I am back from a contract packer of canned food that installs and maintains its own packing cells. The end-of-line lifting wears its people out. It wants a floor-mounted four-axis palletizing arm, complete with its can gripper, and would take 60 a year.

**The load.** One lift takes three blocks of filled tinplate containers side by side. Two are blocks of 4 x 5 cans (66 mm across, 122 mm high, 400 g each). The third is 4 x 6 jars (57 x 85 mm, 230 g each). They stand rim to rim with all tops level, and must stay level. The cases need the blocks at 457 mm centres; on the conveyor they stand 60 mm closer. Rated payload is 30 kg of containers.

**The work.** Pick and set-down centres lie 1,400 to 1,700 mm from the swing axis, with can bottoms 500 to 1,200 mm above the floor and the row at any heading. The arm must swing at least 150 degrees each way. They want six lifts a minute, with a quarter turn between pick and set-down.

**The site.**
- Eight M20 floor anchors on an 850 mm circle are already in place.
- The roof beams are at 3,100 mm.
- The hoist limits the robot to 1,000 kg.
- Supply is 400 V three-phase with 11.2 kW for the drives, and air at 6 bar.
- The hall is dry. Whatever touches the containers must wipe clean and leave no marks.

**Safety and upkeep.** Containers must stay held if mains or air fails. The cell is fenced; its gate and stop buttons need a category 1 stop to IEC 60204-1. Their fitters want the gripper off in one piece, and any motor changed without taking the arm apart.

We are a machine builder with machining, sheet metal, welding, painting and assembly. Our regular suppliers cover castings, forgings, mouldings, gears, heat treatment, drives, pneumatics and electronics.

---

**What hangs on the wrist**

Forty cans and 24 jars weigh 40 x 0.4 + 24 x 0.23 = 21.5 kg, inside the 30 kg rating. I allow 90 kg for the gripper and its turning drive, so the arm is designed for 120 kg at the wrist. The gripper outweighs its load, so every bracket out there matters.

**One foot, two links**

A gantry would have to span more than 3.4 m to serve both sides, and needs several feet. The customer has one anchor circle, so an arm on a pedestal wins.

The upper arm is 1,010 mm and the forearm 710 mm, with the shoulder 210 mm ahead of the swing axis and 1,280 mm up. With the upper arm 77 degrees forward and the forearm level, reach is 210 + 1,010 sin 77° + 710 = 1,904 mm. At 1,700 mm the can bottoms get down to about 437 mm.

**Level cans without a wrist motor**

A motor could hold the gripper level. Braking 120 kg at 10 m/s², with its centre about 0.35 m below the pivot, takes 120 x 10 x 0.35 = 420 Nm. That means another reducer, motor and brake at the far end of the arm.

Two parallelograms do the job with steel instead. A rear rod runs from the turret to a bell crank at the elbow, and a front rod from the crank to the wrist, all on 300 mm levers. Each rod has M30 threads of 1.5 and 2 mm pitch, so one turn changes its length by 0.5 mm and the wrist's tilt by about 0.1 degree.

**Torque, axis by axis**

Motor torques below are at 80% efficiency.

- **Shoulder.** The load alone asks 120 x 9.81 x 1.694 = 1,994 Nm. With the arm's own weight I estimate 3,510 Nm. The motor gives 28.4 x 185 x 0.8 = 4,203 Nm and the reducer is rated 3,724 Nm. That is at most 6% in hand without a balancer, the tightest margin of the four axes.
- **Elbow.** The load asks 120 x 9.81 x 0.71 = 836 Nm. The reducer is rated 1,600 Nm and the motor gives 2,321 Nm.
- **Waist.** There is no weight to lift, only inertia. The rated 1,960 Nm brings the loaded arm to speed in roughly 0.7 s, by estimate.
- **Tool.** The rated 245 Nm turns an estimated 16 kg m² at 15 rad/s².

The shoulder motor turns at 80 / 6 x 185 = 2,467 rpm at top speed, above the 1,480 rpm at which it gives its rated power. The other three motors also pass their rated speed. Full speed is therefore for short moves.

The shoulder and elbow reducers carry their links on their own bearings. At the waist a 748 mm slewing ring takes the tilting load. Bolted rigidly together, ring and reducer would fight over alignment. A 20 mm plate of 42CrMo4 with crossed leaves passes the torque without play and gives in the other directions.

**Box sections for the arms**

The upper arm is a welded box of 6 and 8 mm S355. At the shoulder's 9,310 Nm peak, the front and back walls alone would see 9,310 / 0.28 = 33 kN on 111 x 6 mm, or 50 MPa. Near the elbow the walls narrow to 39 mm; there the elbow's 4,000 Nm peak gives 4,000 / 0.2 = 20 kN on 39 x 6 mm, or 85 MPa. The forearm is a tapered box 96 mm wide.

**Holding 64 tins through a power cut**

Suction cups let go when the air fails. Fingers have only the gaps between touching cans, and a frame squeezed round a block holds the inner cans by friction alone. The containers are tinplate, so permanent magnets suit: they need nothing to hold and a cylinder to release.

Each can gets a 45 x 15 mm magnet and each jar a 32 x 15 mm one, on a mild steel carrier. From magnet to can end there is a 0.5 mm gap, a 1 mm floor, a 0.5 mm mat and the 3 mm sunk end: 5 mm in all. I estimate 19 N on a can that weighs 3.9 N, and 11 N on a jar that weighs 2.3 N. Lifted 40 mm, a magnet should keep at most 1.5 N on a can. All this needs a trial.

Twenty cans hold back with 380 N, and a 50 mm cylinder pulls 990 N. The middle head has two cylinders because the tool motor dips into its centre. The boxes are 304, since a magnetic floor would short the field. Silicone mats stop the cans from sliding.

The outer heads run on two 30 mm bars and move 60 mm, two cylinders to a head.

**Hard ends for the arm's swings**

Profile dampers stop the waist and the shoulder's forward swing. The forward one takes 1,260 J against an estimated 1,200 J, to be worked out again with the summed masses. Polyurethane buffers stop the shoulder going back and the forearm folding. The forearm's rise ends on a honeycomb block that yields at 19 kN. With the upper arm fully forward that puts 19 x 190 / (300 x sin 139°) = 18.3 kN in the rear rod, against 21 kN for its bearings. The block must be renewed after a hit. The tool's turn has no hard stop: only the controller keeps it within 180 degrees each way. A trailing stop at the wrist base is still to be designed.

**Sixty a year means plate and bar**

Castings for the arms would need large patterns and would still have to be machined. At 60 a year, laser-cut plate needs no tooling.

- Pedestal, turret, arms and wrist are cut, bent or rolled, welded and stress-relieved. Bearing and reducer seats are machined afterwards, so they carry stock for it.
- Rings, shafts, pins and rods are turned. Seal lands and bearing seats are ground where they need it.
- Hub blocks and head brackets are milled from aluminium to spare the wrist.
- Heads are laser-cut and bent stainless sheet.

Servos, reducers, bearings, seals, cylinders, valves, magnets and buffers are bought.

**Cables through the middle**

Everything enters at a plate on the pedestal. What serves the robot above the waist rises through a 64 mm tube in the hollow waist reducer. A clamp in the deck grips the bundle, and the free length below takes the twist. Tool cables and air continue in a 40 mm conduit. It is clamped on the upper arm and slides in two guides on the forearm, while a spring reel draws back its loop.

**Building it, and getting back in**

The waist drive goes into the pedestal from below, followed by slewing ring, turret, shoulder drive, upper arm, elbow drive, crank and forearm. Wrist and tool drive are built on the bench and pinned on. Then come the rods and the gripper, which hangs on four screws and is placed by two dowels. The connector plate and the service door close the pedestal last.

The waist motor leaves through a 300 x 420 mm door, and the shoulder motor slides out with its pinion. The elbow motor stands outside. The tool motor is free once the gripper is off. Changing the tool reducer still means drawing the wrist shaft.

The shoulder and elbow motors take their brakes out with them, and the arm would then fall on the fitter. So the joint is pinned first, and only one of the two motors comes out at a time; the other's brake holds its own joint.

- **Shoulder.** The upright upper arm takes a 16 mm pin through its foot into the seal ring, 126 mm from the axis. Even the 3,510 Nm of the loaded arm at full stretch would put 3,510 / 0.126 = 27.9 kN on its 201 mm², or 139 MPa. The 6 mm pin that sets the joint's zero, at 142 mm, would see 874 MPa.
- **Elbow.** The forearm is pinned hanging plumb, with the upper arm 40 degrees forward, where its weight doesn't turn the elbow. A 12 mm pin joins it to the wrist lever, 65 mm from the wrist's pivot. Even the 836 Nm of the load on a level forearm would put 836 / 0.065 = 12.9 kN on its 113 mm², or 114 MPa; a 6 mm pin would see four times that.

Both pins, of hardened and tempered 42CrMo4, are to go with every robot. Only their holes are in the model yet; the pins must be added.

A dead motor can't bring its joint to the pin. Then the hoist takes the forearm's wrist end in a sling before that motor's brake is released. For the shoulder, the elbow motor first folds the forearm down, and the hoist brings the upper arm upright. For the elbow, the hoist lets the forearm down until it hangs plumb.

**Against the brief**

- Payload 30 kg: not shown. The shoulder's 6% rests on estimated masses. They must be summed from the model before release, and a balancer added if the torque passes 3,724 Nm; load test to confirm.
- Blocks and centres: met, 457 and 397 mm.
- Level containers: met by the parallelograms, once the rods are set.
- Work area at any heading: met. At 1,400 mm a radial row still clears the swing axis by about 750 mm. A pallet on the floor is out of reach.
- Swing: met, 165 degrees each way.
- Six lifts a minute: to be tested. A loaded quarter turn at 1,700 mm and 2.5 m/s takes about 1.7 s with its ramps.
- Anchors: the foot's eight 22 mm holes on 850 mm fit them. Their pull at a hard stop has to be worked out and set against the buyer's anchor and floor data.
- Beams: met, 2,763 mm with the upper arm upright and the forearm fully raised.
- Mass: open. The estimate, 785 to 950 kg, comes within 5% of the hoist's limit, so the summed masses must settle it; to be weighed.
- Supply: 400 V and 6 bar are met. The motors' ratings add up to 2.9 + 4.4 + 2.9 + 1 = 11.2 kW at their shafts, which leaves nothing for losses if all four work at full rating together; the real draw is to be tested. The controller caps what the drives draw together at 11.2 kW by slowing all axes along the path, which may lengthen a lift.
- Wipe-clean contact: met, the gripper touches the containers only with silicone. That it leaves no marks is to be tested.
- Held without mains or air: without air met in principle, because the magnets stay down; pull to be tested. Without mains the drives must also brake the arm on their bus's own energy and a 24 V buffer, before the brakes close. Whether these last the stop has to be worked out.
- Category 1 stop: to be tested with the control cabinet, which stands apart and holds the drives and the safety relay. A fault in one drive can still close its brake at speed and shed cans, which the fence must catch; whether its panels can is still to be asked of the buyer.
- Gripper and motors: met, the shoulder and elbow motors with their joints pinned, once the pins are added.
- Sixty a year: no casting patterns needed; the shop's hours for five robots a month are to be worked out.

One more point stays open: with the upper arm more than about 40 degrees forward, as it is in most of the work area, the fold buffer no longer fully protects the forearm. There only the safety controller limits its dip: it watches shoulder and elbow together, and keeps the forearm within 92 degrees below level at every lean. A second stop, from the forearm to the level bell crank, must be added before release.

design.py (build123d, millimetres) builds the pieces and their assembly, and ends with product, the parts list, where each made piece names the folder of its shop programs. Its other words: bodies: what moves as one, the first standing still; joins: how the copies of a body hold; joints: a tree, each at 0 in the pose drawn; stops: copies that meet at the end of a range; loops: pins that close a linkage; couples: gears, screws, belts and cables; cables: drawn only; order: each copy with the way it comes from, and how far; show: about six seconds of the product at work; stands: false if it is held, hung or bolted down; mounted: what a wall, door or bench holds; yearly: how many are made in a year; spec: the ratings, loads, sizes and flows of such a product; drives: what moves each axis; tools: tool points with their payload. Part 1 of 5:

FILE: design.py
"""Four-axis palletizer with a three-head magnetic can gripper."""

import math
from typing import NamedTuple

from build123d import *


# ---------------------------------------------------------------- axes and pose
SHOULDER_X, SHOULDER_Z = -210, 1280
UPPER_ARM, FOREARM, LEVER = 1010, 710, 300
UPPER_LEAN, FOREARM_DIP = 37, 33  # forward of upright; below level
LEVER_HEADING, TAIL_HEADING = 123, 28  # the crank's arms, from +x toward +z
UPPER_HEADING, FOREARM_HEADING = 90 + UPPER_LEAN, 180 + FOREARM_DIP
LEAN_BACK, LEAN_FORWARD, RISE_MOST, DIP_MOST, WAIST_SWING = 19, 77, 15, 92, 165
OVERRUN = 1  # degrees from the end of a range to its buffer
LEAD_IN, WELD_GAP, FACING = 1, 0.2, 1  # FACING comes off a seat after welding
O_RING_LEAD, O_RING_ANGLE = 2.5, 30  # the mouth of a bore that an O-ring enters
ZERO_PIN_D, ZERO_KEY_W = 6, 12  # at its zero each axis takes a pin or key through both links
PITCH = {3: 0.5, 4: 0.7, 5: 0.8, 6: 1, 8: 1.25, 10: 1.5, 12: 1.75, 16: 2, 20: 2.5}
CLEAR = {3: 3.4, 4: 4.5, 5: 5.5, 6: 6.6, 8: 9, 10: 11, 12: 13.5, 16: 17.5}
COUNTERBORE = {8: 14, 10: 17, 12: 20}
SINK_D = 11.4  # ISO 10642 M5
CIRCLIP_PLAY = 0.15  # DIN 471 and 472: a groove is so much wider than its ring


def polar(r, angle, about=(0, 0)):
    return about[0] + r * math.cos(math.radians(angle)), about[1] + r * math.sin(math.radians(angle))


def circle_of(pcd, count, start=None):
    """Evenly spaced places, the first half a pitch off X unless start says otherwise."""
    return [polar(pcd / 2, (180 / count if start is None else start) + k * 360 / count) for k in range(count)]


def corners_of(width, depth, about=(0, 0)):
    return [(about[0] + i * width / 2, about[1] + j * depth / 2) for i, j in ((1, 1), (-1, 1), (-1, -1), (1, -1))]


def opposed(places):
    """The places, and the same half a turn on."""
    return [(side * x, side * y) for side in (1, -1) for x, y in places]


SHOULDER = (SHOULDER_X, SHOULDER_Z)
ELBOW = polar(UPPER_ARM, UPPER_HEADING, SHOULDER)
WRIST = polar(FOREARM, FOREARM_HEADING, ELBOW)
LEVER_TIP, TAIL_TIP = polar(LEVER, LEVER_HEADING), polar(LEVER, TAIL_HEADING)
TURRET_PIN, TAIL_PIN = polar(LEVER, TAIL_HEADING, SHOULDER), polar(LEVER, TAIL_HEADING, ELBOW)
CRANK_PIN, WRIST_PIN = polar(LEVER, LEVER_HEADING, ELBOW), polar(LEVER, LEVER_HEADING, WRIST)


# ---------------------------------------------------------------- bought drives
class Servo(NamedTuple):
    """An AC servo with brake and encoder: the flange's face is z = 0, the shaft points to +z, the plugs to +x."""
    name: str
    square: float
    flange: float
    body: float
    length: float
    pcd: float
    bolt: int
    pilot: float
    shaft: float
    shaft_length: float
    key: float
    bearing: tuple
    plugs: tuple  # (distance behind the flange, diameter): power and brake, then encoder
    plug_tip: float
    grams: float

    @property
    def holes(self):
        return circle_of(self.pcd, 4)

    @property
    def side(self):
        return self.square - 4

    @property
    def inside(self):
        """The stator's outside and bore, its front and rear end, and the brake's length."""
        brake = round(self.square / 6)
        return round(self.square * 0.8), round(self.square * 0.5), -self.bearing[2] - 10, -self.body + self.bearing[2] + brake + 6, brake


class Reducer(NamedTuple):
    """A two-stage cycloidal reducer: the output face is z = 0, the motor lies toward -z."""
    name: str
    outside: float
    pilot: float
    length: float
    neck: float
    flange: float
    case_pcd: float
    case_count: int
    case_bolt: int
    output: float
    output_pcd: float
    output_count: int
    output_bolt: int
    recess: float
    bore: float
    ratio: float
    grams: float

    @property
    def case_holes(self):
        return circle_of(self.case_pcd, self.case_count)

    @property
    def output_holes(self):
        return circle_of(self.output_pcd, self.output_count)

    @property
    def back(self):
        return -self.neck - self.flange

    @property
    def bearing_width(self):
        return round(self.length / 8)

    @property
    def bearing_levels(self):
        return -REDUCER_LIP - self.bearing_width, -self.length + REDUCER_LIP


SHOULDER_SERVO = Servo("AC servo motor 400 V 4.4 kW 28.4 Nm, 180 frame, 24 V 43 Nm brake, shaft seal, absolute encoder, thermal protector",
                       180, 18, 162, 218, 200, 12, 114.3, 35, 79, 10, (40, 80, 16), ((60, 34), (125, 24)), 130, 23000)
ARM_SERVO = Servo("AC servo motor 400 V 2.9 kW 18.6 Nm, 180 frame, 24 V 20 Nm brake, shaft seal, absolute encoder, thermal protector",
                  180, 18, 150, 206, 200, 12, 114.3, 35, 79, 10, (40, 80, 16), ((60, 34), (120, 24)), 130, 19000)
TOOL_SERVO = Servo("AC servo motor 400 V 1 kW 3.18 Nm, 80 frame, 24 V 3.2 Nm brake, shaft seal, absolute encoder, thermal protector",
                   80, 8, 117, 142, 90, 5, 70, 19, 35, 6, (20, 42, 10), ((32, 18), (56, 14)), 50, 3400)
WAIST_REDUCER = Reducer("hollow cycloidal reducer RV-200C with input gearbox, 1960 Nm", 347, 260, 118, 34, 30, 315, 12, 12, 230, 180, 12, 12, 120, 100, 34.86,
                        64000)
SHOULDER_REDUCER = Reducer("cycloidal reducer RV-380N-185, 3724 Nm", 295, 222, 131, 32, 34, 260, 16, 12, 184, 140, 12, 16, 70, 37, 185, 44000)
ELBOW_REDUCER = Reducer("cycloidal reducer RV-160N-156, 1600 Nm", 238, 180, 104, 48, 45, 217, 16, 10, 150, 126, 12, 12, 60, 54, 156,
                        22000)
TOOL_REDUCER = Reducer("cycloidal reducer RV-25N-107 with output seal, 245 Nm", 133, 94, 62, 23, 17, 123, 12, 5, 76, 56, 8, 8, 24, 32, 107.66, 3800)
SERVO_SPIGOT, REDUCER_SPIGOT, REDUCER_SETBACK, REDUCER_LIP, O_RING = 3, 5, 4, 9, 2.5
FACE_RING, FACE_GROOVE_W, FACE_GROOVE_H, ARM_FACE_RING, TOOL_FACE_RING = 2, 3, 1.5, 122, 74  # O-rings under the motor flanges
SEAL_GRIP, SEAL_LIP = 0.2, 0.3  # ISO 6194 lip seals: a side's press in the bore and on the shaft
SEAL_LEAD, SEAL_ANGLE = 3.5, 20  # DIN 3760 lead-in of a land that is pushed into its seal
ARM_PINION_D, ARM_PINION_GAP, TOOL_PINION_D, TOOL_PINION_GAP, SET_SCREW_AT = 52, 6, 30, 5, 8
WAIST_WHEEL_D, WAIST_PINION_D, WAIST_GEAR_Z, WAIST_GEAR_WIDTH = 220, 58, -147, 22  # module 2, 110 and 29 teeth
WAIST_MOTOR_Y, WAIST_MOTOR_Z = (WAIST_WHEEL_D + WAIST_PINION_D) / 2, -200
CABLE_TUBE_D, CABLE_TUBE_BORE, CABLE_TUBE_TOP = 72, 64, 35
WAIST_FILLER_Z, WAIST_DRAIN_Z, GREASE_WAY, PORT_TAP = -130, -170, 5, 10
FITTING_SHANK, UNION_SHANK, FITTING_H = 8, 16, 18  # grease fittings

# ---------------------------------------------------------------- end stops
# At top speed with rated load, rotors included: waist 1170 J, shoulder 1200 J forward with the arm's fall and 600 J back.
# The forearm folds against the upper arm with 320 J. It rises against the level crank with the speeds of shoulder and elbow together, 970 J.
MAIN_BUFFER_D, MAIN_BUFFER_END, MAIN_BUFFER_H, MAIN_BUFFER_STUD = 90, 56, 76, 12  # 1260 J in 38 mm; waist, and shoulder forward
BUFFER_D, BUFFER_H, BUFFER_STUD = 56, 40, 14  # 325 J in 18 mm; two for the shoulder back
FOLD_BUFFER_D, FOLD_BUFFER_H = 70, 60  # 760 J in 27 mm, from arm to arm: none of it passes through the levelling rods
# The crush block yields at a steady 19 kN: 820 J in 43 mm, or 13 degrees, in which the forearm's weight takes 210 J. It is renewed after a hit.
# That is 18.3 kN at most in the rear rod, whose bearings stand 21, and 42 kN equivalent on the crank's bearing, which stands 48.6.
CRUSH_LENGTH, CRUSH_W, CRUSH_H, CRUSH_TAP = 60, 22, 70, 8
WAIST_STOP_R, WAIST_STOP_Z, WAIST_STOP_T, WAIST_STOP_TAIL, WAIST_STOP_SLOT, WAIST_STOP_RIM = 465, 993, 25, 310, 100, 45
LUG_HEADING, LUG_T, LUG_ROOT, LUG_NECK, LUG_GAP, LUG_DROP = 165, 40, 130, 86, 6, 112
SEAT_R, SEAT_D, SEAT_T, SEAT_TOP = 550, 70, 20, 53  # the forward buffer stands on the stop lug's nose
FRONT_LUG_AT, FRONT_LUG_LENGTH, FRONT_LUG_W, FRONT_LUG_T, FRONT_LUG_SLOPE = 295, 100, 80, 20, 11
STOP_T, STOP_W, STOP_H, STOP_AXIS, STOP_Y, STOP_PITCH = 30, 120, 62, 38, 154, 62
STRIKE_FACE, STRIKE_T, STRIKE_H, STRIKE_REACH, ARM_LUG_T = 40, 15, 65, 205, 25
BACK_HEEL, BACK_HEEL_DROP = 75, 70  # the back lugs stay under the rear rod through the forward buffer's whole stroke
FOLD_STOP_AT, FOLD_STOP_Y, FOLD_LUG_H, FOLD_LUG_TOP, FOLD_TOE, FOLD_HEEL, FOLD_SOLE_H = 290, 117, 100, 20, 75, 65, 26
RISE_STOP_AT, RISE_LUG_H, RISE_SCREW_SPAN = 190, 25, 36
SHACKLE_AT, SHACKLE_D = (450, 25), 25  # with the deck's two eye bolts, three points to lift the folded robot by

# ---------------------------------------------------------------- pedestal
PEDESTAL_D, PEDESTAL_WALL, PEDESTAL_TOP = 784, 6, 1063
PEDESTAL_BORE = PEDESTAL_D - 2 * PEDESTAL_WALL
FOOT_D, FOOT_BORE, FOOT_T, ANCHOR_D, ANCHOR_PCD = 900, 750, 20, 22, 850  # M20 anchors
ANCHORS = circle_of(ANCHOR_PCD, 8)
DECK_D, DECK_T, DECK_TOP = 766, 17, 1065
DECK_Z = DECK_TOP - DECK_T
DECK_BOLTS = circle_of(720, 10, 0)
UNDER_DRUM = DECK_BOLTS[5:7]  # these two go in from below, each brought to the drain hole over the service door
OPEN_BOLTS = [p for p in DECK_BOLTS if p not in UNDER_DRUM]
SLEW_D, SLEW_BORE, SLEW_RACE, SLEW_H, SLEW_STEP, SLEW_FLANGE = 748, 534, 644, 56, 9, 12
SLEW_PCD, SLEW_BOSS_D, SLEW_BOSS_H, SLEW_BOSS_THREAD = 560, 35, 50, 29  # a screw has 1.8 d of thread and stretches over 3.1 d
SLEW_BOLTS = circle_of(SLEW_PCD, 12)
EYE_BOLTS = [polar(SLEW_PCD / 2, angle) for angle in (-45, 45)]  # a key reaches each slewing ring screw through these holes
SLEW_Z = DECK_Z - SLEW_H
SLEW_PORT_Z, SLEW_BODY_R, SLEW_OUTER_FLANGE = 19, SLEW_RACE / 2 - 24, 20
# Spigots on top plate and deck centre the slewing ring; they and the reducer's seat are cut after welding.
SEAT_DEPTH, SEAT_BORE, DECK_SPIGOT, DECK_SEAT_D = 3, SLEW_BORE - 0.1, (620, SLEW_RACE - 2), SLEW_D + 4
TOP_PLATE_T, WAIST_SEAT_D, WINDOW_D, WINDOWS = 20, WAIST_REDUCER.outside + 3, 80, circle_of(440, 6, 0)
WAIST_PILOT_D = WAIST_REDUCER.pilot + 0.15  # with the spigot's play, reducer and slewing ring stand within 0.14 of one axis
DRAIN_D, DRAINS, WAIST_ZERO = 30, [*UNDER_DRUM, DECK_BOLTS[2], DECK_BOLTS[8]], (0, 215)
TOP_PLATE_Z = SLEW_Z + SEAT_DEPTH - TOP_PLATE_T
WAIST_Z = TOP_PLATE_Z + FACING + WAIST_REDUCER.neck
RIB_WIDE, RIB_HIGH, RIB_T, RIB_TOE, RIB_ANGLES = 150, 150, 10, 20, (30, 150, 210, 330)
HATCH_W, HATCH_H, HATCH_WALL, HATCH_R, HATCH_Z, HATCH_FROM, HATCH_TO = 200, 300, 6, 12, 300, 365, 425
HATCH_RIM, HATCH_FRAME_T, HATCH_COVER_T = 25, 8, 6
HATCH_SCREWS = [(i * (HATCH_W / 2 + 14), j * (HATCH_H / 2 + 14)) for i in (-1, 1) for j in (-1, 0, 1)]
# The service door lies before the waist motor and its grease outlet, and under a drain hole.
DOOR_HEADING, DOOR_Z, DOOR_W, DOOR_H, DOOR_LAP, DOOR_T = 60, 710, 300, 420, 30, 3
SOCKET_W, SOCKET_H, SOCKET_HOLE, SOCKET_CORNER, SOCKET_SCREW_SPAN = 44, 140, (35, 112), 3, 130  # 24B bulkhead housing
SOCKETS, AIR_INLET, AIR_INLET_D, EARTH_STUD = [(-40, -55), (40, -55)], (-60, 110), 16, (-60, 60)
SOCKET_SCREWS = [p for at in SOCKETS for p in corners_of(32, SOCKET_SCREW_SPAN, at)]
DUMP_VALVE_W, DUMP_VALVE_LENGTH, DUMP_PLUG_Z, GREASE_UNIONS = 40, 80, 60, [(0, -20), (0, -100)]
BOARD_W, BOARD_H, BOARD_T, BOARD_AT, STANDOFF = 84, 64, 1.6, (30, 90), 10
BOARD_HOLES = corners_of(BOARD_W - 10, BOARD_H - 10)
CELL_Y, CELL_PEGS, CELL_PEG_D = 14, [(23.25, 8), (-23.25, 20)], 2.65  # AA holder, Keystone 2460
BOARD_PLUGS = [(x, -18) for x in (-22.5, -7.5, 7.5, 22.5)]
# The torque plate is bolted to reducer and deck for friction. Its two crossed pairs of leaves pass the torque without play,
# and give sideways and upward, so that the slewing ring and the reducer's own bearings don't fight. It is cut from tempered plate, milled all round,
# and has no weld. The worst root has 44 MPa at the rated torque and 109 at the peak, and 26 more for each 0.05 that the bearings are off centre;
# the steel bears 300, reversing, without end.
TORQUE_T, TORQUE_BORE, TORQUE_HUB_D, TORQUE_D, TORQUE_FLATS, TORQUE_WINDOW = 20, 84, 216, 530, 400, (270, 400, 100)
INNER_LEAF, OUTER_LEAF = (150, 16, -25), (236, 12, -80, 55)  # distance from the axis, width, start and, where it is free, end
LEAF_ROOT, LEAF_FILLET, ROOT_FILLET, WINDOW_FILLET = 50, 10, 14, 36
PAD_W, PAD_LENGTH, PAD_T, PAD_SCREW_SPAN, TORQUE_SINK = 40, 75, 5, 39, 9
PAD_AT = (OUTER_LEAF[0], OUTER_LEAF[3] + PAD_LENGTH / 2)
PAD_SCREWS = [(0, side * PAD_SCREW_SPAN / 2) for side in (-1, 1)]
PAD_THREADS = opposed([(PAD_AT[0] + x, PAD_AT[1] + y) for x, y in PAD_SCREWS])
TORQUE_SCREWS = [(-y, x) for x, y in PAD_THREADS]
COUPLING_H, COUPLING_BORE, TUBE_SEAL, TUBE_SEAT = DECK_Z - PAD_T - TORQUE_T - WAIST_Z, 78, (CABLE_TUBE_D, 95, 10), 10.5

# ---------------------------------------------------------------- turret
DRUM_D, DRUM_WALL, DRUM_END_Y, MOTOR_CHEEK_T, REDUCER_CHEEK_T = 298, 8, -290, 20, 25
SHOULDER_MOTOR_HEADING = -23
SHOULDER_OUTPUT_Y = -SHOULDER_REDUCER.back
DRUM_START_Y, MOTOR_SEAT_Y, MOTOR_SEAT_D, REDUCER_SEAT_D = FACING - REDUCER_CHEEK_T, DRUM_END_Y + FACING, 244, DRUM_D + 4
DRUM_LENGTH = DRUM_START_Y - DRUM_END_Y - MOTOR_CHEEK_T
SADDLE_H = SHOULDER_Z - DECK_TOP
SADDLE_BACK = [(205, -SADDLE_H), (205, 10), (145, 100), (111, 100)]
WEB_T, WEB_END_Y, BACK_T, BACK_RADIUS = 10, 34, 4, 6
CABLE_NOTCH_W, CABLE_NOTCH_H, DECK_EARTH, LUG_REACH = 40, 110, (30, -120), 20
CASE_TAP, CASE_DRILL = 17.2, 20  # the case screws' holes have flat floors, with the reducer's grease behind them
BULKHEAD_Y, BULKHEAD_T, INPUT_BEARING, INPUT_SEAL = -90, 20, (35, 55, 10), (35, 47, 5)  # 6907
BULKHEAD_LIP_D, BULKHEAD_LIP_T = 39, 3
# The input bearing passes over the pinion's teeth and seal land, and is pressed on a k5 seat against a collar.
# The motor's bearings hold the pinion endwise, so the outer ring slides in the bulkhead, clear of the seat's floor.
PINION_SEAT_D, PINION_LAND_D, PINION_COLLAR_D, PINION_COLLAR_T = INPUT_BEARING[0] + 0.01, INPUT_SEAL[0] - 0.1, 40, 5
INPUT_SEAT_D, INPUT_SEAT_DEPTH = INPUT_BEARING[1] + 0.02, INPUT_BEARING[2] + 1
SLEEVE_D, SLEEVE_LENGTH, SLEEVE_GAP, SLEEVE_SCREWS, KEY_DEPTH = 60, 150, 6, (20, 130), 3.3  # DIN 6885 keyway
FILLER_Y, FILLER_HEADING = -48, 50
SEAL_RING_T, SEAL_RING_SINK, SEAL_RING_STEP, SEAL_RING_LIP_D, FOOT_SEAL = 44, 12.5, 29, 204, (190, 220, 12)
WEAR_SLEEVE_BORE, WEAR_SLEEVE_W = 185, 16  # the foot seal runs on it
SHOULDER_ZERO_R, SHOULDER_ZERO_DEPTH = 142, 12  # the pin enters with the upper arm upright
SHOULDER_LOCK_D, SHOULDER_LOCK_R, SHOULDER_LOCK_DEPTH = 16.2, 126, 25  # so does a 16 mm pin that holds the arm with the motor out
LINK_Y, LINK_T = 52, 20  # crank, wrist lever and rod bracket share a plane
BRACKET_R, BRACKET_FOOT, GUSSET_X, GUSSET_W, GUSSET_H = 32, 190, 90, 110, 200
HARNESS_HOLE, BUNDLE_R, CLAMP_SQUEEZE, GROMMET_AT, GROMMET_HOLE, GROMMET_BORE = 68, 20, 1.5, (50, 1245), 32, 26
CONDUIT_AT, CONDUIT_BORE, ANCHOR_SQUARE, ANCHOR_T, ANCHOR_BARREL, ANCHOR_LENGTH, ANCHOR_SCREWS = (29, 1180), 34, 66, 5, 52, 45, corners_of(50, 50)
POWER_D, TOOL_POWER_D, SIGNAL_D, AIR_D, TUBE_D, EARTH_D, LEAD_D = 12, 9, 7, 10, 6, 4, 3
BUNDLE = {"shoulder power": (POWER_D, -55), "shoulder encoder": (SIGNAL_D, -22), "elbow power": (POWER_D, 10), "elbow encoder": (SIGNAL_D, 60),
          "valves": (SIGNAL_D, 95),
          "tool encoder": (SIGNAL_D, 135), "tool power": (TOOL_POWER_D, 180), "air": (AIR_D, 225),
          "earth": (EARTH_D, 270), "arm earth": (EARTH_D, 38), "tool earth": (EARTH_D, 157)}  # diameter and heading in the waist

# ---------------------------------------------------------------- upper arm
UPPER_Y, UPPER_FOOT_R, ELBOW_R, UPPER_DEPTH = 80, 143, 98, 125
NEAR_T, WALL_T, EDGE_R = 8, 6, 3
UPPER_KNEE, UPPER_SLOPE, KNEE_RADIUS, UPPER_SHORT, FAR_SHORT = 390, 9, 15, 30, 70
UPPER_TAPER = math.degrees(math.asin((UPPER_FOOT_R - ELBOW_R) / UPPER_ARM))
FOOT_DIAPHRAGM_X, UPPER_DIAPHRAGM_X, FOOT_FLANGE_T, FOOT_HUB_D = 100, 300, 18, 192
FOOT_FLANGE_D = 2 * (UPPER_FOOT_R - WALL_T - WELD_GAP)  # it is welded to the wall and the foot diaphragm, which take the sideways moment
FOOT_OPENING, FOOT_COVER_D, FOOT_COVER_T, FOOT_COVER_SCREWS = 180, 224, 3, circle_of(204, 6)
UPPER_CLIPS, UPPER_BAND, UPPER_EARTH = [(220, 50), (360, 50)], (290, -34), (170, -70)
RETRACTOR_AT, RETRACTOR_D, RETRACTOR_H, RETRACTOR_EARS = (320, -83), 90, 40, [(-53, 0), (53, 0)]
HOUSING_NECK, HOUSING_H, HOUSING_LIP, HOUSING_STEP, HOUSING_LIP_D, ELBOW_SEAL = 47, 70, 8, 24, 160, (150, 170, 12)
ELBOW_OUTPUT_Y = UPPER_Y + HOUSING_H - ELBOW_REDUCER.neck
ADAPTER_T, ADAPTER_SINK, ELBOW_FILLER_Z = 33, 11, -70

# ---------------------------------------------------------------- elbow, forearm and wrist
JOURNAL_D, JOURNAL_COLLAR_D, SHAFT_FLANGE_T, SHAFT_SINK, SHAFT_COUNTERBORE = 100, 106, 22, 13, 19
SHAFT_CORE_D, SHAFT_CORE_DEPTH, CRANK_CIRCLIP, CRANK_NIP, FOIL_T = 48, 125, (97.5, 110, 2.5), 0.1, 0.2
BOSS_Y, BOSS_FACE_R, BOSS_FLOOR, BOSS_EDGE = -88, 90, 20, 8
BOSS_SCREWS = circle_of(76, 12)
BOSS_DOWELS, BOSS_DOWEL_D, BOSS_DOWEL_LENGTH, BOSS_DOWEL_SEAT, BOSS_DOWEL_HOLE = circle_of(44, 2), 16, 40, 28, 14
BOSS_DOWEL_CLEAR = 16.3  # the journal centres the hub, and the dowels only clock it
CRANK_BEARING, CRANK_LIP_D, RETAINER_D, RETAINER_T, RETAINER_SCREWS = (100, 140, 16), 130, 174, 5, circle_of(156, 6)  # RB 10016
CRANK_HUB_R, TIP_R, CRANK_SADDLE = 90, 30, (50, 143)
FOREARM_W, WRIST_R, ELBOW_HUB_D, WRIST_HUB_D, HUB_PROUD = 96, 50, 140, 84, 2
FOREARM_TAPER = math.degrees(math.asin((ELBOW_R - WRIST_R) / FOREARM))
FOREARM_DIAPHRAGM_X, NOSE_T = 330, 5
FOREARM_CLIPS, FOREARM_CLIP_Y = (105, 660), -16  # along the top face, from the elbow
WRIST_BEARING, WRIST_SEAL, WRIST_BEARING_Y, WRIST_CIRCLIP = (40, 68, 19), (50, 68, 7), 23, (60, 71, 2.5)  # 32008 X, DIN 472
CHEEK_W, CHEEK_DROP, LEVER_TIP_R = 102, 117, 28
CHEEK_SCREW, CHEEK_HOLE, CHEEK_HOLE_D = (0, -70), (0, -36), 4
ELBOW_ZERO_R, ELBOW_PIN_D = 65, 12  # the pin enters through the wrist lever, with the forearm plumb, and holds it there with the motor out
WRIST_BASE_TOP, WRIST_BASE_T, WRIST_BASE_RECESS, WRIST_BASE_SINK = -83, 20, 2, 9
WRIST_BASE_BACK, WRIST_BASE_BEVEL, ZERO_NOTCH_H = 41, 5, 6  # the forearm clears its back edge to 29 degrees of rise
SHAFT_HEAD_D, SHAFT_RECESS_D, SHAFT_HEAD_T, SHAFT_THREAD, FINE_PITCH, RELIEF = 50, 50.2, 6, 12, 1.5, 3
SHAFT_PEG_HOLES, SHAFT_PEG_D, SHAFT_PEG_DEPTH, SLEEVE_PROUD = circle_of(22, 2, 0), 6, 8, 1  # for a pin spanner
TOOL_OUTPUT_Z = WRIST_BASE_TOP - WRIST_BASE_T + WRIST_BASE_RECESS

# ---------------------------------------------------------------- levelling rods
ROD_D, ROD_WALL, ROD_THREAD, ROD_THREAD_LENGTH, ROD_START = 35, 8, 30, 56, 72
EYE_D, EYE_W, EYE_GAP, ROD_SLEEVE_D, ROD_SLEEVE_END, ROD_SLEEVE_THREAD = 76, 44, 2, 42, 108, 45
ROD_NUT_AF, ROD_NUT_T = 46, 15
ROD_PITCHES = (FINE_PITCH, 2)  # one turn of a tube sets its length by 0.5
ROD_BEARING, EYE_BEARING_Z, EYE_LIP_D, EYE_CIRCLIP = (30, 62, 23.8), 4, 56, (55, 65, 2)  # 3206, DIN 472
PIN_D, PIN_SEAT_D, PIN_COLLAR_D, PIN_THREAD, PRESS, SLIP = 30, 32, 38, 12, 0.04, 0.02
PIN_HEAD_D, PIN_HEAD_T, PIN_RECESS_D, PIN_STEP, PIN_NUT_D, PIN_NUT_T = 39.8, 4, 40, 0.5, 44, 11
EYE_SEAT_D, WRIST_SEAT_D = ROD_BEARING[1] - SLIP, WRIST_BEARING[1] - SLIP
CAP_D, CAP_T, CAP_SPIGOT = 62, 3, 5
CAP_RECESS_D, CAP_RECESS = 48, 2
EYE_Y = LINK_Y + LINK_T + EYE_GAP
ROD_Y = EYE_Y + EYE_W / 2
CONDUIT_D, CLIP_W, CLIP_LENGTH, CLIP_H, CLIP_AXIS = 40, 60, 28, 48, 33
BAND_W, BAND_T, BAND_TAB, MOTOR_CABLES_D = 15, 2, 14, 20  # DIN 3016 clips
GUIDE_FLARE, GUIDE_SCREWS = 4, [(-6, 0), (6, 0)]
SWIVEL_Y, SWIVEL_Z, SWIVEL_OUT, SWIVEL_D, SWIVEL_W, SWIVEL_PLATE_T, SWIVEL_PIN = -24, -130, 29, 46, 20, 4, 10

# ---------------------------------------------------------------- tool; heights from the wrist pivot
BAR_D, BAR_X, BAR_Z, BAR_LENGTH, TIE_D, TIE_RISE, BAR_TAP = 30, 67, -167, 1194, 50, 16, 25
END_PLATE_T, END_PLATE_R, END_PLATE_APEX = 10, 23, 22
HUB_W, HUB_LENGTH, HUB_TOP, HUB_BOTTOM, HUB_SLOT = 200, 188, -119, -187, 102
# The tool flange closes the reducer and carries the motor. The gripper hangs under its ears by four screws and two dowels, and comes off downward in one piece.
FLANGE_BODY, FLANGE_CORNER, FLANGE_T, EAR_GAP, EAR_W, EAR_REACH, EAR_CORNER, EAR_FILLET, FLANGE_PLAY = 100, 11, 10, 26, 25, 89, 8, 7, 1
FLANGE_SCREWS, FLANGE_TAP, FLANGE_DOWELS, FLANGE_DOWEL_D, FLANGE_SLOT_LENGTH = corners_of(56, 160), 20, [(0, -59), (0, 59)], 8, 9
HUB_SEAT, HUB_STUD_TAP = TOOL_OUTPUT_Z + TOOL_REDUCER.back, 18
FLANGE_Z = HUB_SEAT - FLANGE_T
BAR_SCREWS = corners_of(2 * BAR_X, 146)
SWIVEL_SCREWS, HUB_EARTH = [(-60, SWIVEL_Z), (-76, SWIVEL_Z)], (-8, -72)  # in the front face and the underside
HUB_PORT_X, HUB_PORT_Z, HUB_PORT_WAY, ZERO_SLOT_DEPTH = 14, -177, 14, 3  # grease in at one end and out at the other
HEAD_W, HEAD_LENGTH, HEAD_H, HEAD_PITCH, LID_Z = 280, 380, 183, 457, -267
BOX_T, BOX_RADIUS, BOX_LIP, FLOOR_T = 1.5, 8, 25, 1
MAT_T, MAT_MARGIN = 0.5, 4
GRIP_Z = -HEAD_H - MAT_T
BOX_SCREW_Y, BOX_SCREW_DROP, BOX_HOLE = 100, 17, 6  # play enough to push the floor up against the posts
LID_T, LID_RADIUS, LID_FLANGE, LID_FLANGE_LENGTH, LID_RELIEF = 4, 5, 34, 260, 5
LID_W, LID_LENGTH = HEAD_W - 2 * BOX_T, HEAD_LENGTH - 2 * BOX_T - 2 * WELD_GAP
BRACKET_W, BRACKET_T, BRACKET_H, BRACKET_Y, FOOT_DEPTH, FOOT_H = 58, 12, 138, 100, 56, 7
FOOT_SCREWS = corners_of(42, 38)
FOOT_DOWELS, FOOT_DOWEL_D, FOOT_DOWEL_LENGTH, FOOT_SLOT_LENGTH = [(0, -19), (0, 19)], 5, 10, 6
BRACKETS = corners_of(2 * BAR_X, 2 * BRACKET_Y)
BAR_H, RAM_H, FIXED_BORE, BAR_CHAMFER = BAR_Z - LID_Z, 42, BAR_D + 0.3, 0.6
BUSH_D, BUSH_LENGTH, BUSH_FLANGE_T, BUSH_PILOT, BUSH_SCREWS = 45, 64, 10, 10, circle_of(60, 4)  # 30 mm square flange with pilot
RAM_SQUARE, RAM_LENGTH, RAM_CAP, RAM_BORE, RAM_ROD, RAM_THREAD, RAM_STROKE = 45, 154, 26, 32, 12, 26, 60  # ISO 15552
RAM_SCREWS, RAM_PITCH, RAM_NUT_T, RAM_SPIGOT_D, RAM_SPIGOT = corners_of(32.5, 32.5), 1.25, 5, 30, 4
RAM_REACH, RAM_WASHER_D, RAM_WASHER_T = HEAD_PITCH - 2 * BRACKET_Y - BRACKET_T, 30, 2.5
GLAND_X, GLAND_D, HOSE_D = -85, 25, 14
MOTOR_WINDOW, COLLAR_W, COLLAR_LENGTH, COLLAR_T = 80, 92, 110, 1.5  # the collar seals the middle box round the tool motor
REGULATOR_X, REGULATOR_W, REGULATOR_LENGTH, REGULATOR_H, REGULATOR_SCREW_Y = -112, 40, 80, 48, 48
VALVE_X, VALVE_W, VALVE_LENGTH, VALVE_H, VALVE_SCREW_Y, VALVE_PITCH, VALVE_COUNT = 104, 64, 116, 36, 64, 12, 7
VALVE_ROWS, VALVE_PORT_H, VALVE_FEED = (22, 8, -8), 10, (48, 20)  # two work ports and a switch socket a valve
DUCT_X, DUCT_D, DUCT_BORE = 59, 20, 16
LIFT_STROKE, LIFT_SQUARE, LIFT_LENGTH, LIFT_BORE, LIFT_ROD, LIFT_NOSE, LIFT_SCREWS = 40, 62, 78, 50, 20, 9, corners_of(48, 48)  # SDAS 50
MIDDLE_LIFTS = [(0, -99), (0, 99)]  # one each side of the tool motor
LIFT_PORT_X, BRANCH_D, BRANCH_LENGTH, BRANCH_STEM = -LIFT_SQUARE / 2 - 10, 12, 22, 9  # Y unions plug into the first one's ports and feed the second
# Poles alternate on the steel carrier. A magnet pulls a can's end, sunk 3 mm, with 19 N (15 N under an overcap), and a jar's with 11 N or more.
# Lifted to 45 mm over the end, it pulls with 1.5 N at most against a can's weight of 3.9. The mat's friction keeps the cans from sliding,
# and they tip only beyond 14.9 m/s2; the fastest move of all four axes, with a safety stop in it, gives a corner can 10.4.
CAN_MAGNET_D, JAR_MAGNET_D, MAGNET_H, MAGNET_STUD, MAGNET_GAP = 45, 32, 15, 6, 0.5
CARRIER_W, CARRIER_LENGTH, CARRIER_T = 236, 324, 5
CARRIER_Z, END_SINK = -HEAD_H + FLOOR_T + MAGNET_GAP + MAGNET_H, 3
CARRIER_SHIM, GUIDE_BUSH_LENGTH = 1.5, 8  # the shim is peeled until the magnets stand MAGNET_GAP above the posts' ends
LIFT_PLATE_RIM, LIFT_PLATE_T, LIFT_REACH = 14, 4, LIFT_STROKE + LIFT_NOSE
LIFT_PLATE_Z = CARRIER_Z + CARRIER_T + CARRIER_SHIM + LIFT_REACH - LIFT_PLATE_T
POSTS, POST_D, POST_THREAD, POST_PITCH, POST_NUT_T, POST_GUIDE, POST_TAP, GUIDE_BUSH_D = corners_of(128, 100), 16, 12, 1, 4, 10, 14, 12
CAN_PITCH, CAN_H, JAR_PITCH, JAR_H = 66, 122, 57, 85
CANS = [((i - 1.5) * CAN_PITCH, (j - 2) * CAN_PITCH) for i in range(4) for j in range(5)]
JARS = [((i - 1.5) * JAR_PITCH, (j - 2.5) * JAR_PITCH) for i in range(4) for j in range(6)]


# ================================================================ features
def turn(outline, mode=Mode.ADD):
    """Revolves (radius, z) corners about Z; a third number chamfers that corner."""
    points = []
    for before, corner, after in zip(outline[-1:] + outline, outline, outline[1:] + outline[:1]):
        here = Vector(*corner[:2])
        points += [here + (Vector(*other[:2]) - here).normalized() * corner[2] for other in (before, after)] if len(corner) > 2 else [here]
    with BuildSketch(Plane.XZ) as section:
        with BuildLine():
            Polyline(*points, close=True)
        make_face()
    revolve(section.sketch, Axis.Z, mode=mode)


def rounds(places, d, start, end, on=Plane.XY, mode=Mode.ADD):
    """Cylinders square to a plane, from one level to another."""
    with BuildSketch(on.offset(min(start, end))) as discs:
        with Locations(*places):
            Circle(d / 2)
    extrude(discs.sketch, abs(end - start), mode=mode)


def holes(places, d, start, end, on=Plane.XY):
    rounds(places, d, start, end, on, Mode.SUBTRACT)


def drill_depth(size, depth):
    return depth + 3 * PITCH[size]


def blind_threads(places, size, start, end, on=Plane.XY):
    holes(places, size, start, end, on)
    holes(places, size - PITCH[size], end, start + math.copysign(drill_depth(size, abs(end - start)), end - start), on)


def face_groove(bore, level, at=(0, 0)):
    """For an O-ring of that bore, in a face that looks down."""
    with BuildSketch(Plane.XY.offset(level)) as groove:
        with Locations(at):
            Circle((bore + FACE_RING + FACE_GROOVE_W) / 2)
            Circle((bore + FACE_RING - FACE_GROOVE_W) / 2, mode=Mode.SUBTRACT)
    extrude(groove.sketch, FACE_GROOVE_H, mode=Mode.SUBTRACT)


def recess(inner_d, outer_d, start, end):
    turn([(inner_d / 2, start), (outer_d / 2, start), (outer_d / 2, end), (inner_d / 2, end)], Mode.SUBTRACT)


O_RING_FLARE = O_RING_LEAD * math.tan(math.radians(O_RING_ANGLE))
SEAL_FLARE = SEAL_LEAD * math.tan(math.radians(SEAL_ANGLE))


def o_ring_mouth(d, level, inward):
    turn([(d / 2, level), (d / 2 + O_RING_FLARE, level), (d / 2, level + inward * O_RING_LEAD)], Mode.SUBTRACT)


def plate_of(corners, thickness):
    with BuildPart() as plate:
        with BuildSketch():
            Polygon(*corners, align=None)
        extrude(amount=thickness, dir=(0, 0, 1))
    return plate.part


def slab(width, depth, start, end, at=(0, 0), corner=0, mode=Mode.ADD):
    with BuildSketch(Plane.XY.offset(min(start, end))) as plan:
        with Locations(at):
            RectangleRounded(width, depth, corner) if corner else Rectangle(width, depth)
    extrude(plan.sketch, abs(end - start), mode=mode)


def hexagon(across, start, end, mode=Mode.ADD):
    with BuildSketch(Plane.XY.offset(min(start, end))) as plan:
        RegularPolygon(across / 2, 6, major_radius=False)
    extrude(plan.sketch, abs(end - start), mode=mode)


def link_outline(r0, r1, length, heading=0):
    """Two circles and their tangents, the first at the origin."""
    lean, tip = math.degrees(math.acos((r0 - r1) / length)), polar(length, heading)
    with BuildSketch() as outline:
        with BuildLine():
            root = ThreePointArc(polar(r0, heading + lean), polar(r0, heading + 180), polar(r0, heading - lean))
            end = ThreePointArc(polar(r1, heading - lean, tip), polar(r1, heading, tip), polar(r1, heading + lean, tip))
            Line(root @ 1, end @ 0)
            Line(end @ 1, root @ 0)
        make_face()
    return outline.sketch


def touch(point, centre, r, side):
    """Where a line from the point touches the circle."""
    dx, dy = point[0] - centre[0], point[1] - centre[1]
    return polar(r, math.degrees(math.atan2(dy, dx) + side * math.acos(r / math.hypot(dx, dy))), centre)


def bent_section(corners, thickness, radius, on=Plane.XY):
    """Sheet that lies to the left of a line through the corners, with bends of that inner radius."""
    points = [Vector(*c) for c in corners]
    lefts = [(b - a).normalized().rotate(Axis.Z, 90) for a, b in zip(points, points[1:])]
    inner = [p + (m + n) * (thickness / (1 + m.dot(n))) for p, m, n in zip(points, lefts[:1] + lefts, lefts + lefts[-1:])]
    with BuildSketch(on) as section:
        with BuildLine():
            Polyline(*points, *inner[::-1], close=True)
        make_face()
        for k in range(1, len(points) - 1):
            outside, inside = (points[k], inner[k]) if lefts[k - 1].cross(lefts[k]).Z > 0 else (inner[k], points[k])
            fillet(section.vertices().sort_by_distance(outside)[0], radius + thickness)
            fillet(section.vertices().sort_by_distance(inside)[0], radius)
    return section.sketch


def half_width(root_r, taper, x):
    return (root_r - x * math.sin(math.radians(taper))) / math.cos(math.radians(taper))


CENTRE = [(0, 0)]


# ================================================================ pedestal
WAIST_STOP_HEADING = LUG_HEADING - 180
SHELL_OPENINGS = [(0, HATCH_Z, HATCH_W, HATCH_H), (WAIST_STOP_HEADING, TOP_PLATE_Z - WAIST_STOP_SLOT / 2, WAIST_STOP_T, WAIST_STOP_SLOT),
                  (DOOR_HEADING, DOOR_Z, DOOR_W, DOOR_H)]


def half_angle(width):
    return math.degrees(math.asin((width / 2 + WELD_GAP) / (PEDESTAL_BORE / 2)))


DOOR_LAP_ANGLE = math.degrees(2 * DOOR_LAP / PEDESTAL_D)
DOOR_ARC = 2 * (half_angle(DOOR_W) + DOOR_LAP_ANGLE)
DOOR_SCREWS = [(DOOR_HEADING + i * (DOOR_ARC - DOOR_LAP_ANGLE) / 2, DOOR_Z + j * (DOOR_H + DOOR_LAP) / 2)
               for i in (-1, 0, 1) for j in (-1, 0, 1) if i or j]  # heading and level


def door_holes(d):
    for heading, level in DOOR_SCREWS:
        holes([(0, level)], d, PEDESTAL_BORE / 2 - 1, PEDESTAL_D / 2 + DOOR_T, Plane.YZ.rotated((0, 0, heading)))


def make_pedestal_shell():
    with BuildPart() as shell:
        rounds(CENTRE, PEDESTAL_D, FOOT_T, PEDESTAL_TOP)
        holes(CENTRE, PEDESTAL_BORE, FOOT_T, PEDESTAL_TOP)
        for heading, level, width, height in SHELL_OPENINGS:
            with BuildSketch(Plane.XY.offset(level)):
                Polygon((0, 0), *(polar(PEDESTAL_D, heading + side * half_angle(width)) for side in (-1, 1)), align=None)
            extrude(amount=height / 2 + WELD_GAP, both=True, mode=Mode.SUBTRACT)
        door_holes(6)
    return shell.part


def make_service_door():
    with BuildPart() as door:
        with BuildSketch(Plane.XZ.rotated((0, 0, DOOR_HEADING - DOOR_ARC / 2))):
            with Locations(((PEDESTAL_D + DOOR_T) / 2, DOOR_Z)):
                Rectangle(DOOR_T, DOOR_H + 2 * DOOR_LAP)
        revolve(axis=Axis.Z, revolution_arc=DOOR_ARC)
        door_holes(CLEAR[6])
    return door.part


def make_foot_ring():
    with BuildPart() as ring:
        rounds(CENTRE, FOOT_D, 0, FOOT_T)
        holes(CENTRE, FOOT_BORE, 0, FOOT_T)
        holes(ANCHORS, ANCHOR_D, 0, FOOT_T)
    return ring.part


def make_top_plate():
    with BuildPart() as plate:
        rounds(CENTRE, PEDESTAL_BORE - 2 * WELD_GAP, 0, TOP_PLATE_T)
        recess(SEAT_BORE, SLEW_RACE, TOP_PLATE_T - SEAT_DEPTH, TOP_PLATE_T)
        holes(CENTRE, WAIST_PILOT_D, 0, TOP_PLATE_T)
        holes(CENTRE, WAIST_SEAT_D, 0, FACING)
        holes(WAIST_REDUCER.case_holes, CLEAR[WAIST_REDUCER.case_bolt], 0, TOP_PLATE_T)
        holes(SLEW_BOLTS, CLEAR[16], 0, TOP_PLATE_T)
        holes(WINDOWS, WINDOW_D, 0, TOP_PLATE_T)
        holes(DRAINS, DRAIN_D, 0, TOP_PLATE_T)
        holes([WAIST_ZERO], ZERO_PIN_D, 0, TOP_PLATE_T)
    return plate.part


def make_screw_boss():
    with BuildPart() as boss:
        rounds(CENTRE, SLEW_BOSS_D, 0, SLEW_BOSS_H)
        holes(CENTRE, 16, 0, SLEW_BOSS_THREAD)
        holes(CENTRE, CLEAR[16], SLEW_BOSS_THREAD, SLEW_BOSS_H)
    return boss.part


def gusset(wide, high):
    return plate_of([(0, 0), (wide, 0), (wide, RIB_TOE), (RIB_TOE, high), (0, high)], RIB_T)

def make_pedestal_rib():
    return gusset(RIB_WIDE, RIB_HIGH)


def make_hatch_collar():
    with BuildPart() as collar:
        slab(HATCH_W, HATCH_H, HATCH_FROM, HATCH_TO, corner=HATCH_R)
        slab(HATCH_W - 2 * HATCH_WALL, HATCH_H - 2 * HATCH_WALL, HATCH_FROM, HATCH_TO, corner=HATCH_R - HATCH_WALL, mode=Mode.SUBTRACT)
    return collar.part


def make_hatch_frame():
    with BuildPart() as frame:
        slab(HATCH_W + 2 * HATCH_RIM, HATCH_H + 2 * HATCH_RIM, 0, HATCH_FRAME_T, corner=HATCH_R)
        slab(HATCH_W - 2 * HATCH_WALL, HATCH_H - 2 * HATCH_WALL, 0, HATCH_FRAME_T, corner=HATCH_R - HATCH_WALL, mode=Mode.SUBTRACT)
        holes(HATCH_SCREWS, 6, 0, HATCH_FRAME_T)
    return frame.part


BOARD_SCREWS = [(BOARD_AT[0] + x, BOARD_AT[1] + y) for x, y in BOARD_HOLES]


def make_connector_plate():
    with BuildPart() as plate:
        slab(HATCH_W + 2 * HATCH_RIM, HATCH_H + 2 * HATCH_RIM, 0, HATCH_COVER_T, corner=HATCH_R)
        for at in SOCKETS:
            slab(*SOCKET_HOLE, 0, HATCH_COVER_T, at, SOCKET_CORNER, Mode.SUBTRACT)
        holes(HATCH_SCREWS, CLEAR[6], 0, HATCH_COVER_T)
        holes(SOCKET_SCREWS, 4, 0, HATCH_COVER_T)
        holes([AIR_INLET], AIR_INLET_D, 0, HATCH_COVER_T)
        holes([EARTH_STUD], 6, 0, HATCH_COVER_T)
        holes(GREASE_UNIONS, 10, 0, HATCH_COVER_T)
        holes(BOARD_SCREWS, 3, 0, HATCH_COVER_T)
    return plate.part


def make_battery_board():
    with BuildPart() as board:
        slab(BOARD_W, BOARD_H, 0, BOARD_T)
        holes(BOARD_HOLES, 3.2, 0, BOARD_T)
        holes(CELL_PEGS, CELL_PEG_D, 0, BOARD_T)
    return board.part


def make_coupling_flange():
    outside, spigot, seat = WAIST_REDUCER.output / 2, (WAIST_REDUCER.recess - SLIP) / 2, COUPLING_H - TUBE_SEAT
    with BuildPart() as flange:
        turn([(COUPLING_BORE / 2, -REDUCER_SPIGOT), (spigot, -REDUCER_SPIGOT, LEAD_IN), (spigot, 0), (outside, 0, LEAD_IN), (outside, COUPLING_H, LEAD_IN),
              (TUBE_SEAL[1] / 2, COUPLING_H, LEAD_IN), (TUBE_SEAL[1] / 2, seat), (COUPLING_BORE / 2, seat)])
        holes(WAIST_REDUCER.output_holes, CLEAR[12], 0, COUPLING_H)
    return flange.part


def make_torque_plate():
    """Its bore is narrower than the tube seal, and keeps that in."""
    (inner, inner_w, inner_from), (outer, outer_w, outer_from, outer_to) = INNER_LEAF, OUTER_LEAF
    low, high, near, far, flat = inner - inner_w / 2, inner + inner_w / 2, outer - outer_w / 2, outer + outer_w / 2, TORQUE_FLATS / 2
    hub, window = TORQUE_HUB_D / 2, TORQUE_WINDOW[0] / 2
    roots = {WINDOW_FILLET: [(window, low), (-hub, LEAF_ROOT)], ROOT_FILLET: [(inner_from, low), (inner_from, hub), (flat, outer_from), (near, outer_from)],
             LEAF_FILLET: [(window, high), (near, outer_to), (far, outer_to), (flat, outer_from - LEAF_ROOT)]}
    with BuildPart() as plate:
        with BuildSketch() as outline:
            Circle(TORQUE_D / 2)
            Rectangle(TORQUE_FLATS, TORQUE_D + LEAF_ROOT, mode=Mode.INTERSECT)
            RectangleRounded(*TORQUE_WINDOW, mode=Mode.SUBTRACT)
            Circle(hub)
            with PolarLocations(0, 2):
                Polygon((inner_from, 0), (inner_from, low), (window, low), (window, high), (inner_from - LEAF_ROOT, high), (-hub, 0), align=None)
                Polygon((flat, outer_from - LEAF_ROOT), (far, outer_from - LEAF_ROOT), (far, outer_to), (near, outer_to), (near, outer_from), (flat, outer_from),
                        align=None)
                with Locations(PAD_AT):
                    Rectangle(PAD_W, PAD_LENGTH)
            for radius, corners in roots.items():
                fillet([outline.vertices().sort_by_distance(corner)[0] for corner in opposed(corners)], radius)
        extrude(amount=TORQUE_T)
        holes(CENTRE, TORQUE_BORE, 0, TORQUE_T)
        holes(WAIST_REDUCER.output_holes, CLEAR[12], 0, TORQUE_T)
        holes(WAIST_REDUCER.output_holes, COUNTERBORE[12], TORQUE_T - TORQUE_SINK, TORQUE_T)
        holes(PAD_THREADS, 16, 0, TORQUE_T)
        holes(opposed([PAD_AT]), 5, 0, TORQUE_T)
    return plate.part


def make_drive_pad():
    with BuildPart() as pad:
        slab(PAD_W, PAD_LENGTH, -PAD_T, 0)
        holes(PAD_SCREWS, CLEAR[16], -PAD_T, 0)
        CounterSinkHole(CLEAR[5] / 2, SINK_D / 2, counter_sink_angle=90)
    return pad.part


def make_waist_stop_block():
    """X outward, Y up from the top plate's underside. Its tail passes through the shell and is welded under the top plate."""
    shell, axis, rim, low = PEDESTAL_D / 2, WAIST_STOP_Z - TOP_PLATE_Z, WAIST_STOP_RIM, -WAIST_STOP_SLOT
    with BuildPart() as block:
        add(plate_of([(WAIST_STOP_TAIL, 0), (WAIST_STOP_TAIL, -RIB_TOE), (shell - 30, low), (shell + 10, low), (WAIST_STOP_R + rim, axis - rim),
                      (WAIST_STOP_R + rim, axis + rim), (shell, axis + rim), (shell, 0)], WAIST_STOP_T))
        holes([(WAIST_STOP_R, axis)], 16, 0, WAIST_STOP_T)
    return block.part


# ================================================================ turret
STOP_STUDS = [(side * STOP_PITCH / 2, STOP_AXIS) for side in (-1, 1)]


def make_stop_block():
    with BuildPart() as block:
        slab(STOP_T, STOP_W, 0, STOP_H)
        holes(STOP_STUDS, 10, -STOP_T / 2, STOP_T / 2, Plane.YZ)
    return block.part


def make_stop_lug():
    """X outward, Y up from the deck. It reaches over the shell: its sides meet the waist's buffers, and its nose carries the shoulder's."""
    rim, shell, nose, seat = DECK_D / 2, PEDESTAL_D / 2 + 10, SEAT_R + SEAT_D / 2, SEAT_TOP - SEAT_T
    with BuildPart() as lug:
        add(plate_of([(LUG_ROOT, 0), (rim - LUG_GAP, 0), (rim, LUG_GAP), (shell, LUG_GAP), (shell, -LUG_DROP), (WAIST_STOP_R + 35, -LUG_DROP), (nose, 0),
                      (nose, seat), (SEAT_R - MAIN_BUFFER_D / 2, seat), (WAIST_STOP_R, LUG_NECK), (rim, LUG_NECK), (LUG_ROOT, seat)], LUG_T))
        holes([SHACKLE_AT], SHACKLE_D, 0, LUG_T)
    return lug.part


def make_buffer_seat():
    return ring(16, SEAT_D, 0, SEAT_T)


def make_deck():
    with BuildPart() as deck:
        rounds(CENTRE, DECK_D, -SEAT_DEPTH, DECK_T)
        holes(CENTRE, DECK_SPIGOT[0], -SEAT_DEPTH, 0)
        recess(DECK_SPIGOT[1], DECK_SEAT_D, -SEAT_DEPTH, 0)
        holes(CENTRE, HARNESS_HOLE, 0, DECK_T)
        holes([DECK_EARTH], 6, 0, DECK_T)
        holes([*OPEN_BOLTS, *TORQUE_SCREWS], CLEAR[16], 0, DECK_T)
        holes(UNDER_DRUM, 16, 0, DECK_T)
        holes(EYE_BOLTS, 20, 0, DECK_T)
        holes([WAIST_ZERO], ZERO_PIN_D, 0, DECK_T)
    return deck.part


def cheek_outline():
    """The drum's end and the saddle under it."""
    with BuildSketch() as outline:
        Polygon((0, -SADDLE_H), *SADDLE_BACK, (0, SADDLE_BACK[-1][1]), align=None)
        for corner in SADDLE_BACK[1:3]:
            fillet(outline.vertices().sort_by_distance(corner)[0], BACK_RADIUS + BACK_T)
        Circle(DRUM_D / 2)
    return outline.sketch


SHOULDER_MOTOR_HOLES = circle_of(SHOULDER_SERVO.pcd, 4, SHOULDER_MOTOR_HEADING + 45)


def make_motor_cheek():
    with BuildPart() as cheek:
        extrude(cheek_outline(), MOTOR_CHEEK_T)
        holes(CENTRE, MOTOR_SEAT_D, MOTOR_CHEEK_T - FACING, MOTOR_CHEEK_T)
        holes(CENTRE, SHOULDER_SERVO.pilot, 0, MOTOR_CHEEK_T)
        holes(SHOULDER_MOTOR_HOLES, SHOULDER_SERVO.bolt, 0, MOTOR_CHEEK_T)
    return cheek.part


def make_reducer_cheek():
    bolt = SHOULDER_REDUCER.case_bolt
    with BuildPart() as cheek:
        extrude(cheek_outline(), REDUCER_CHEEK_T)
        slab(2 * CABLE_NOTCH_W, 2 * CABLE_NOTCH_H, 0, REDUCER_CHEEK_T, SADDLE_BACK[0], 20, Mode.SUBTRACT)
        holes(CENTRE, SHOULDER_REDUCER.pilot, 0, REDUCER_CHEEK_T)
        holes(CENTRE, REDUCER_SEAT_D, 0, FACING)
        o_ring_mouth(SHOULDER_REDUCER.pilot, FACING, 1)
        holes(SHOULDER_REDUCER.case_holes, bolt - PITCH[bolt], FACING, FACING + CASE_DRILL)
        holes(SHOULDER_REDUCER.case_holes, bolt, FACING, FACING + CASE_TAP)
    return cheek.part


FILLER_Z = DRUM_START_Y - FILLER_Y


def make_drum():
    with BuildPart() as drum:
        rounds(CENTRE, DRUM_D, 0, DRUM_LENGTH)
        holes(CENTRE, DRUM_D - 2 * DRUM_WALL, 0, DRUM_LENGTH)
        holes([(0, FILLER_Z)], 10, -DRUM_D / 2, DRUM_D / 2, Plane.YZ)  # grease in and out
    return drum.part


def make_bulkhead():
    with BuildPart() as bulkhead:
        rounds(CENTRE, DRUM_D - 2 * DRUM_WALL - 2 * WELD_GAP, 0, BULKHEAD_T)
        holes(CENTRE, BULKHEAD_LIP_D, 0, BULKHEAD_T)
        holes(CENTRE, INPUT_SEAL[1], BULKHEAD_LIP_T, BULKHEAD_T)
        holes(CENTRE, INPUT_SEAT_D, BULKHEAD_T - INPUT_SEAT_DEPTH, BULKHEAD_T)
        chamfer(bulkhead.edges().group_by(Axis.Z)[-1].sort_by(SortBy.RADIUS)[0], LEAD_IN)
    return bulkhead.part


WEB_H = SADDLE_H - DRUM_D / 2


def make_saddle_web():
    with BuildPart() as web:
        slab(WEB_END_Y - DRUM_END_Y, WEB_H, 0, WEB_T)
    return web.part


BACK_PROFILE = SADDLE_BACK[:3] + [(SADDLE_BACK[3][0] + 3, SADDLE_BACK[3][1])]


def make_saddle_back():
    with BuildPart() as back:
        extrude(bent_section(BACK_PROFILE, BACK_T, BACK_RADIUS), DRUM_LENGTH)
        slab(2 * BACK_T, 2 * CABLE_NOTCH_H, 0, CABLE_NOTCH_W / 2, SADDLE_BACK[0], mode=Mode.SUBTRACT)
    return back.part


BRACKET_CONDUIT_WAY, BRACKET_CABLE_WAY = [(x - TURRET_PIN[0], z - TURRET_PIN[1]) for x, z in (CONDUIT_AT, GROMMET_AT)]
BRACKET_THREADS = [(BRACKET_CONDUIT_WAY[0] + x, BRACKET_CONDUIT_WAY[1] + y) for x, y in ANCHOR_SCREWS]


def pin_seats(places):
    holes(places, PIN_SEAT_D, 0, LINK_T)
    holes(places, PIN_RECESS_D, LINK_T - PIN_HEAD_T, LINK_T)


def make_rod_bracket():
    feet = [(side * BRACKET_FOOT / 2, DECK_TOP - TURRET_PIN[1]) for side in (-1, 1)]
    with BuildPart() as bracket:
        with BuildSketch():
            Polygon(*feet, touch(feet[1], (0, 0), BRACKET_R, 1), touch(feet[0], (0, 0), BRACKET_R, -1), align=None)
            Circle(BRACKET_R)
        extrude(amount=LINK_T)
        pin_seats(CENTRE)
        holes([BRACKET_CONDUIT_WAY], CONDUIT_BORE, 0, LINK_T)
        holes(BRACKET_THREADS, 6, 0, LINK_T)
        holes([BRACKET_CABLE_WAY], GROMMET_HOLE, 0, LINK_T)
    return bracket.part


def make_bracket_gusset():
    return gusset(GUSSET_W, GUSSET_H)


SHOULDER_ZERO, SHOULDER_LOCK = (0, -SHOULDER_ZERO_R), (0, SHOULDER_LOCK_R)


def make_seal_ring():
    outside, pilot, seat, lip, floor = DRUM_D / 2, SHOULDER_REDUCER.pilot / 2, FOOT_SEAL[1] / 2, SEAL_RING_LIP_D / 2, SEAL_RING_T - FOOT_SEAL[2]
    with BuildPart() as ring:
        turn([(pilot + O_RING_FLARE, 0), (outside, 0), (outside, SEAL_RING_T, 2), (seat, SEAL_RING_T, LEAD_IN), (seat, floor), (lip, floor),
              (lip, SEAL_RING_STEP), (pilot, SEAL_RING_STEP), (pilot, O_RING_LEAD)])
        holes(SHOULDER_REDUCER.case_holes, CLEAR[12], 0, SEAL_RING_T)
        holes(SHOULDER_REDUCER.case_holes, COUNTERBORE[12], SEAL_RING_T - SEAL_RING_SINK, SEAL_RING_T)
        holes([SHOULDER_ZERO], ZERO_PIN_D, SEAL_RING_T - SHOULDER_ZERO_DEPTH, SEAL_RING_T)
        holes([SHOULDER_LOCK], SHOULDER_LOCK_D, SEAL_RING_T - SHOULDER_LOCK_DEPTH, SEAL_RING_T)
    return ring.part


def keyway(s, start, end, mode=Mode.SUBTRACT):
    reach = s.shaft / 2 + (KEY_DEPTH if mode == Mode.SUBTRACT else KEY_DEPTH - 0.3)
    slab(reach, s.key, start, end, (reach / 2, 0), mode=mode)


def make_sleeve_coupling():
    bore = SHOULDER_SERVO.shaft / 2
    with BuildPart() as sleeve:
        turn([(bore, 0, LEAD_IN), (SLEEVE_D / 2, 0, LEAD_IN), (SLEEVE_D / 2, SLEEVE_LENGTH, LEAD_IN), (bore, SLEEVE_LENGTH, LEAD_IN)])
        keyway(SHOULDER_SERVO, 0, SLEEVE_LENGTH)
        holes([(0, z) for z in SLEEVE_SCREWS], 8, 0, -SLEEVE_D / 2, Plane.YZ)
    return sleeve.part
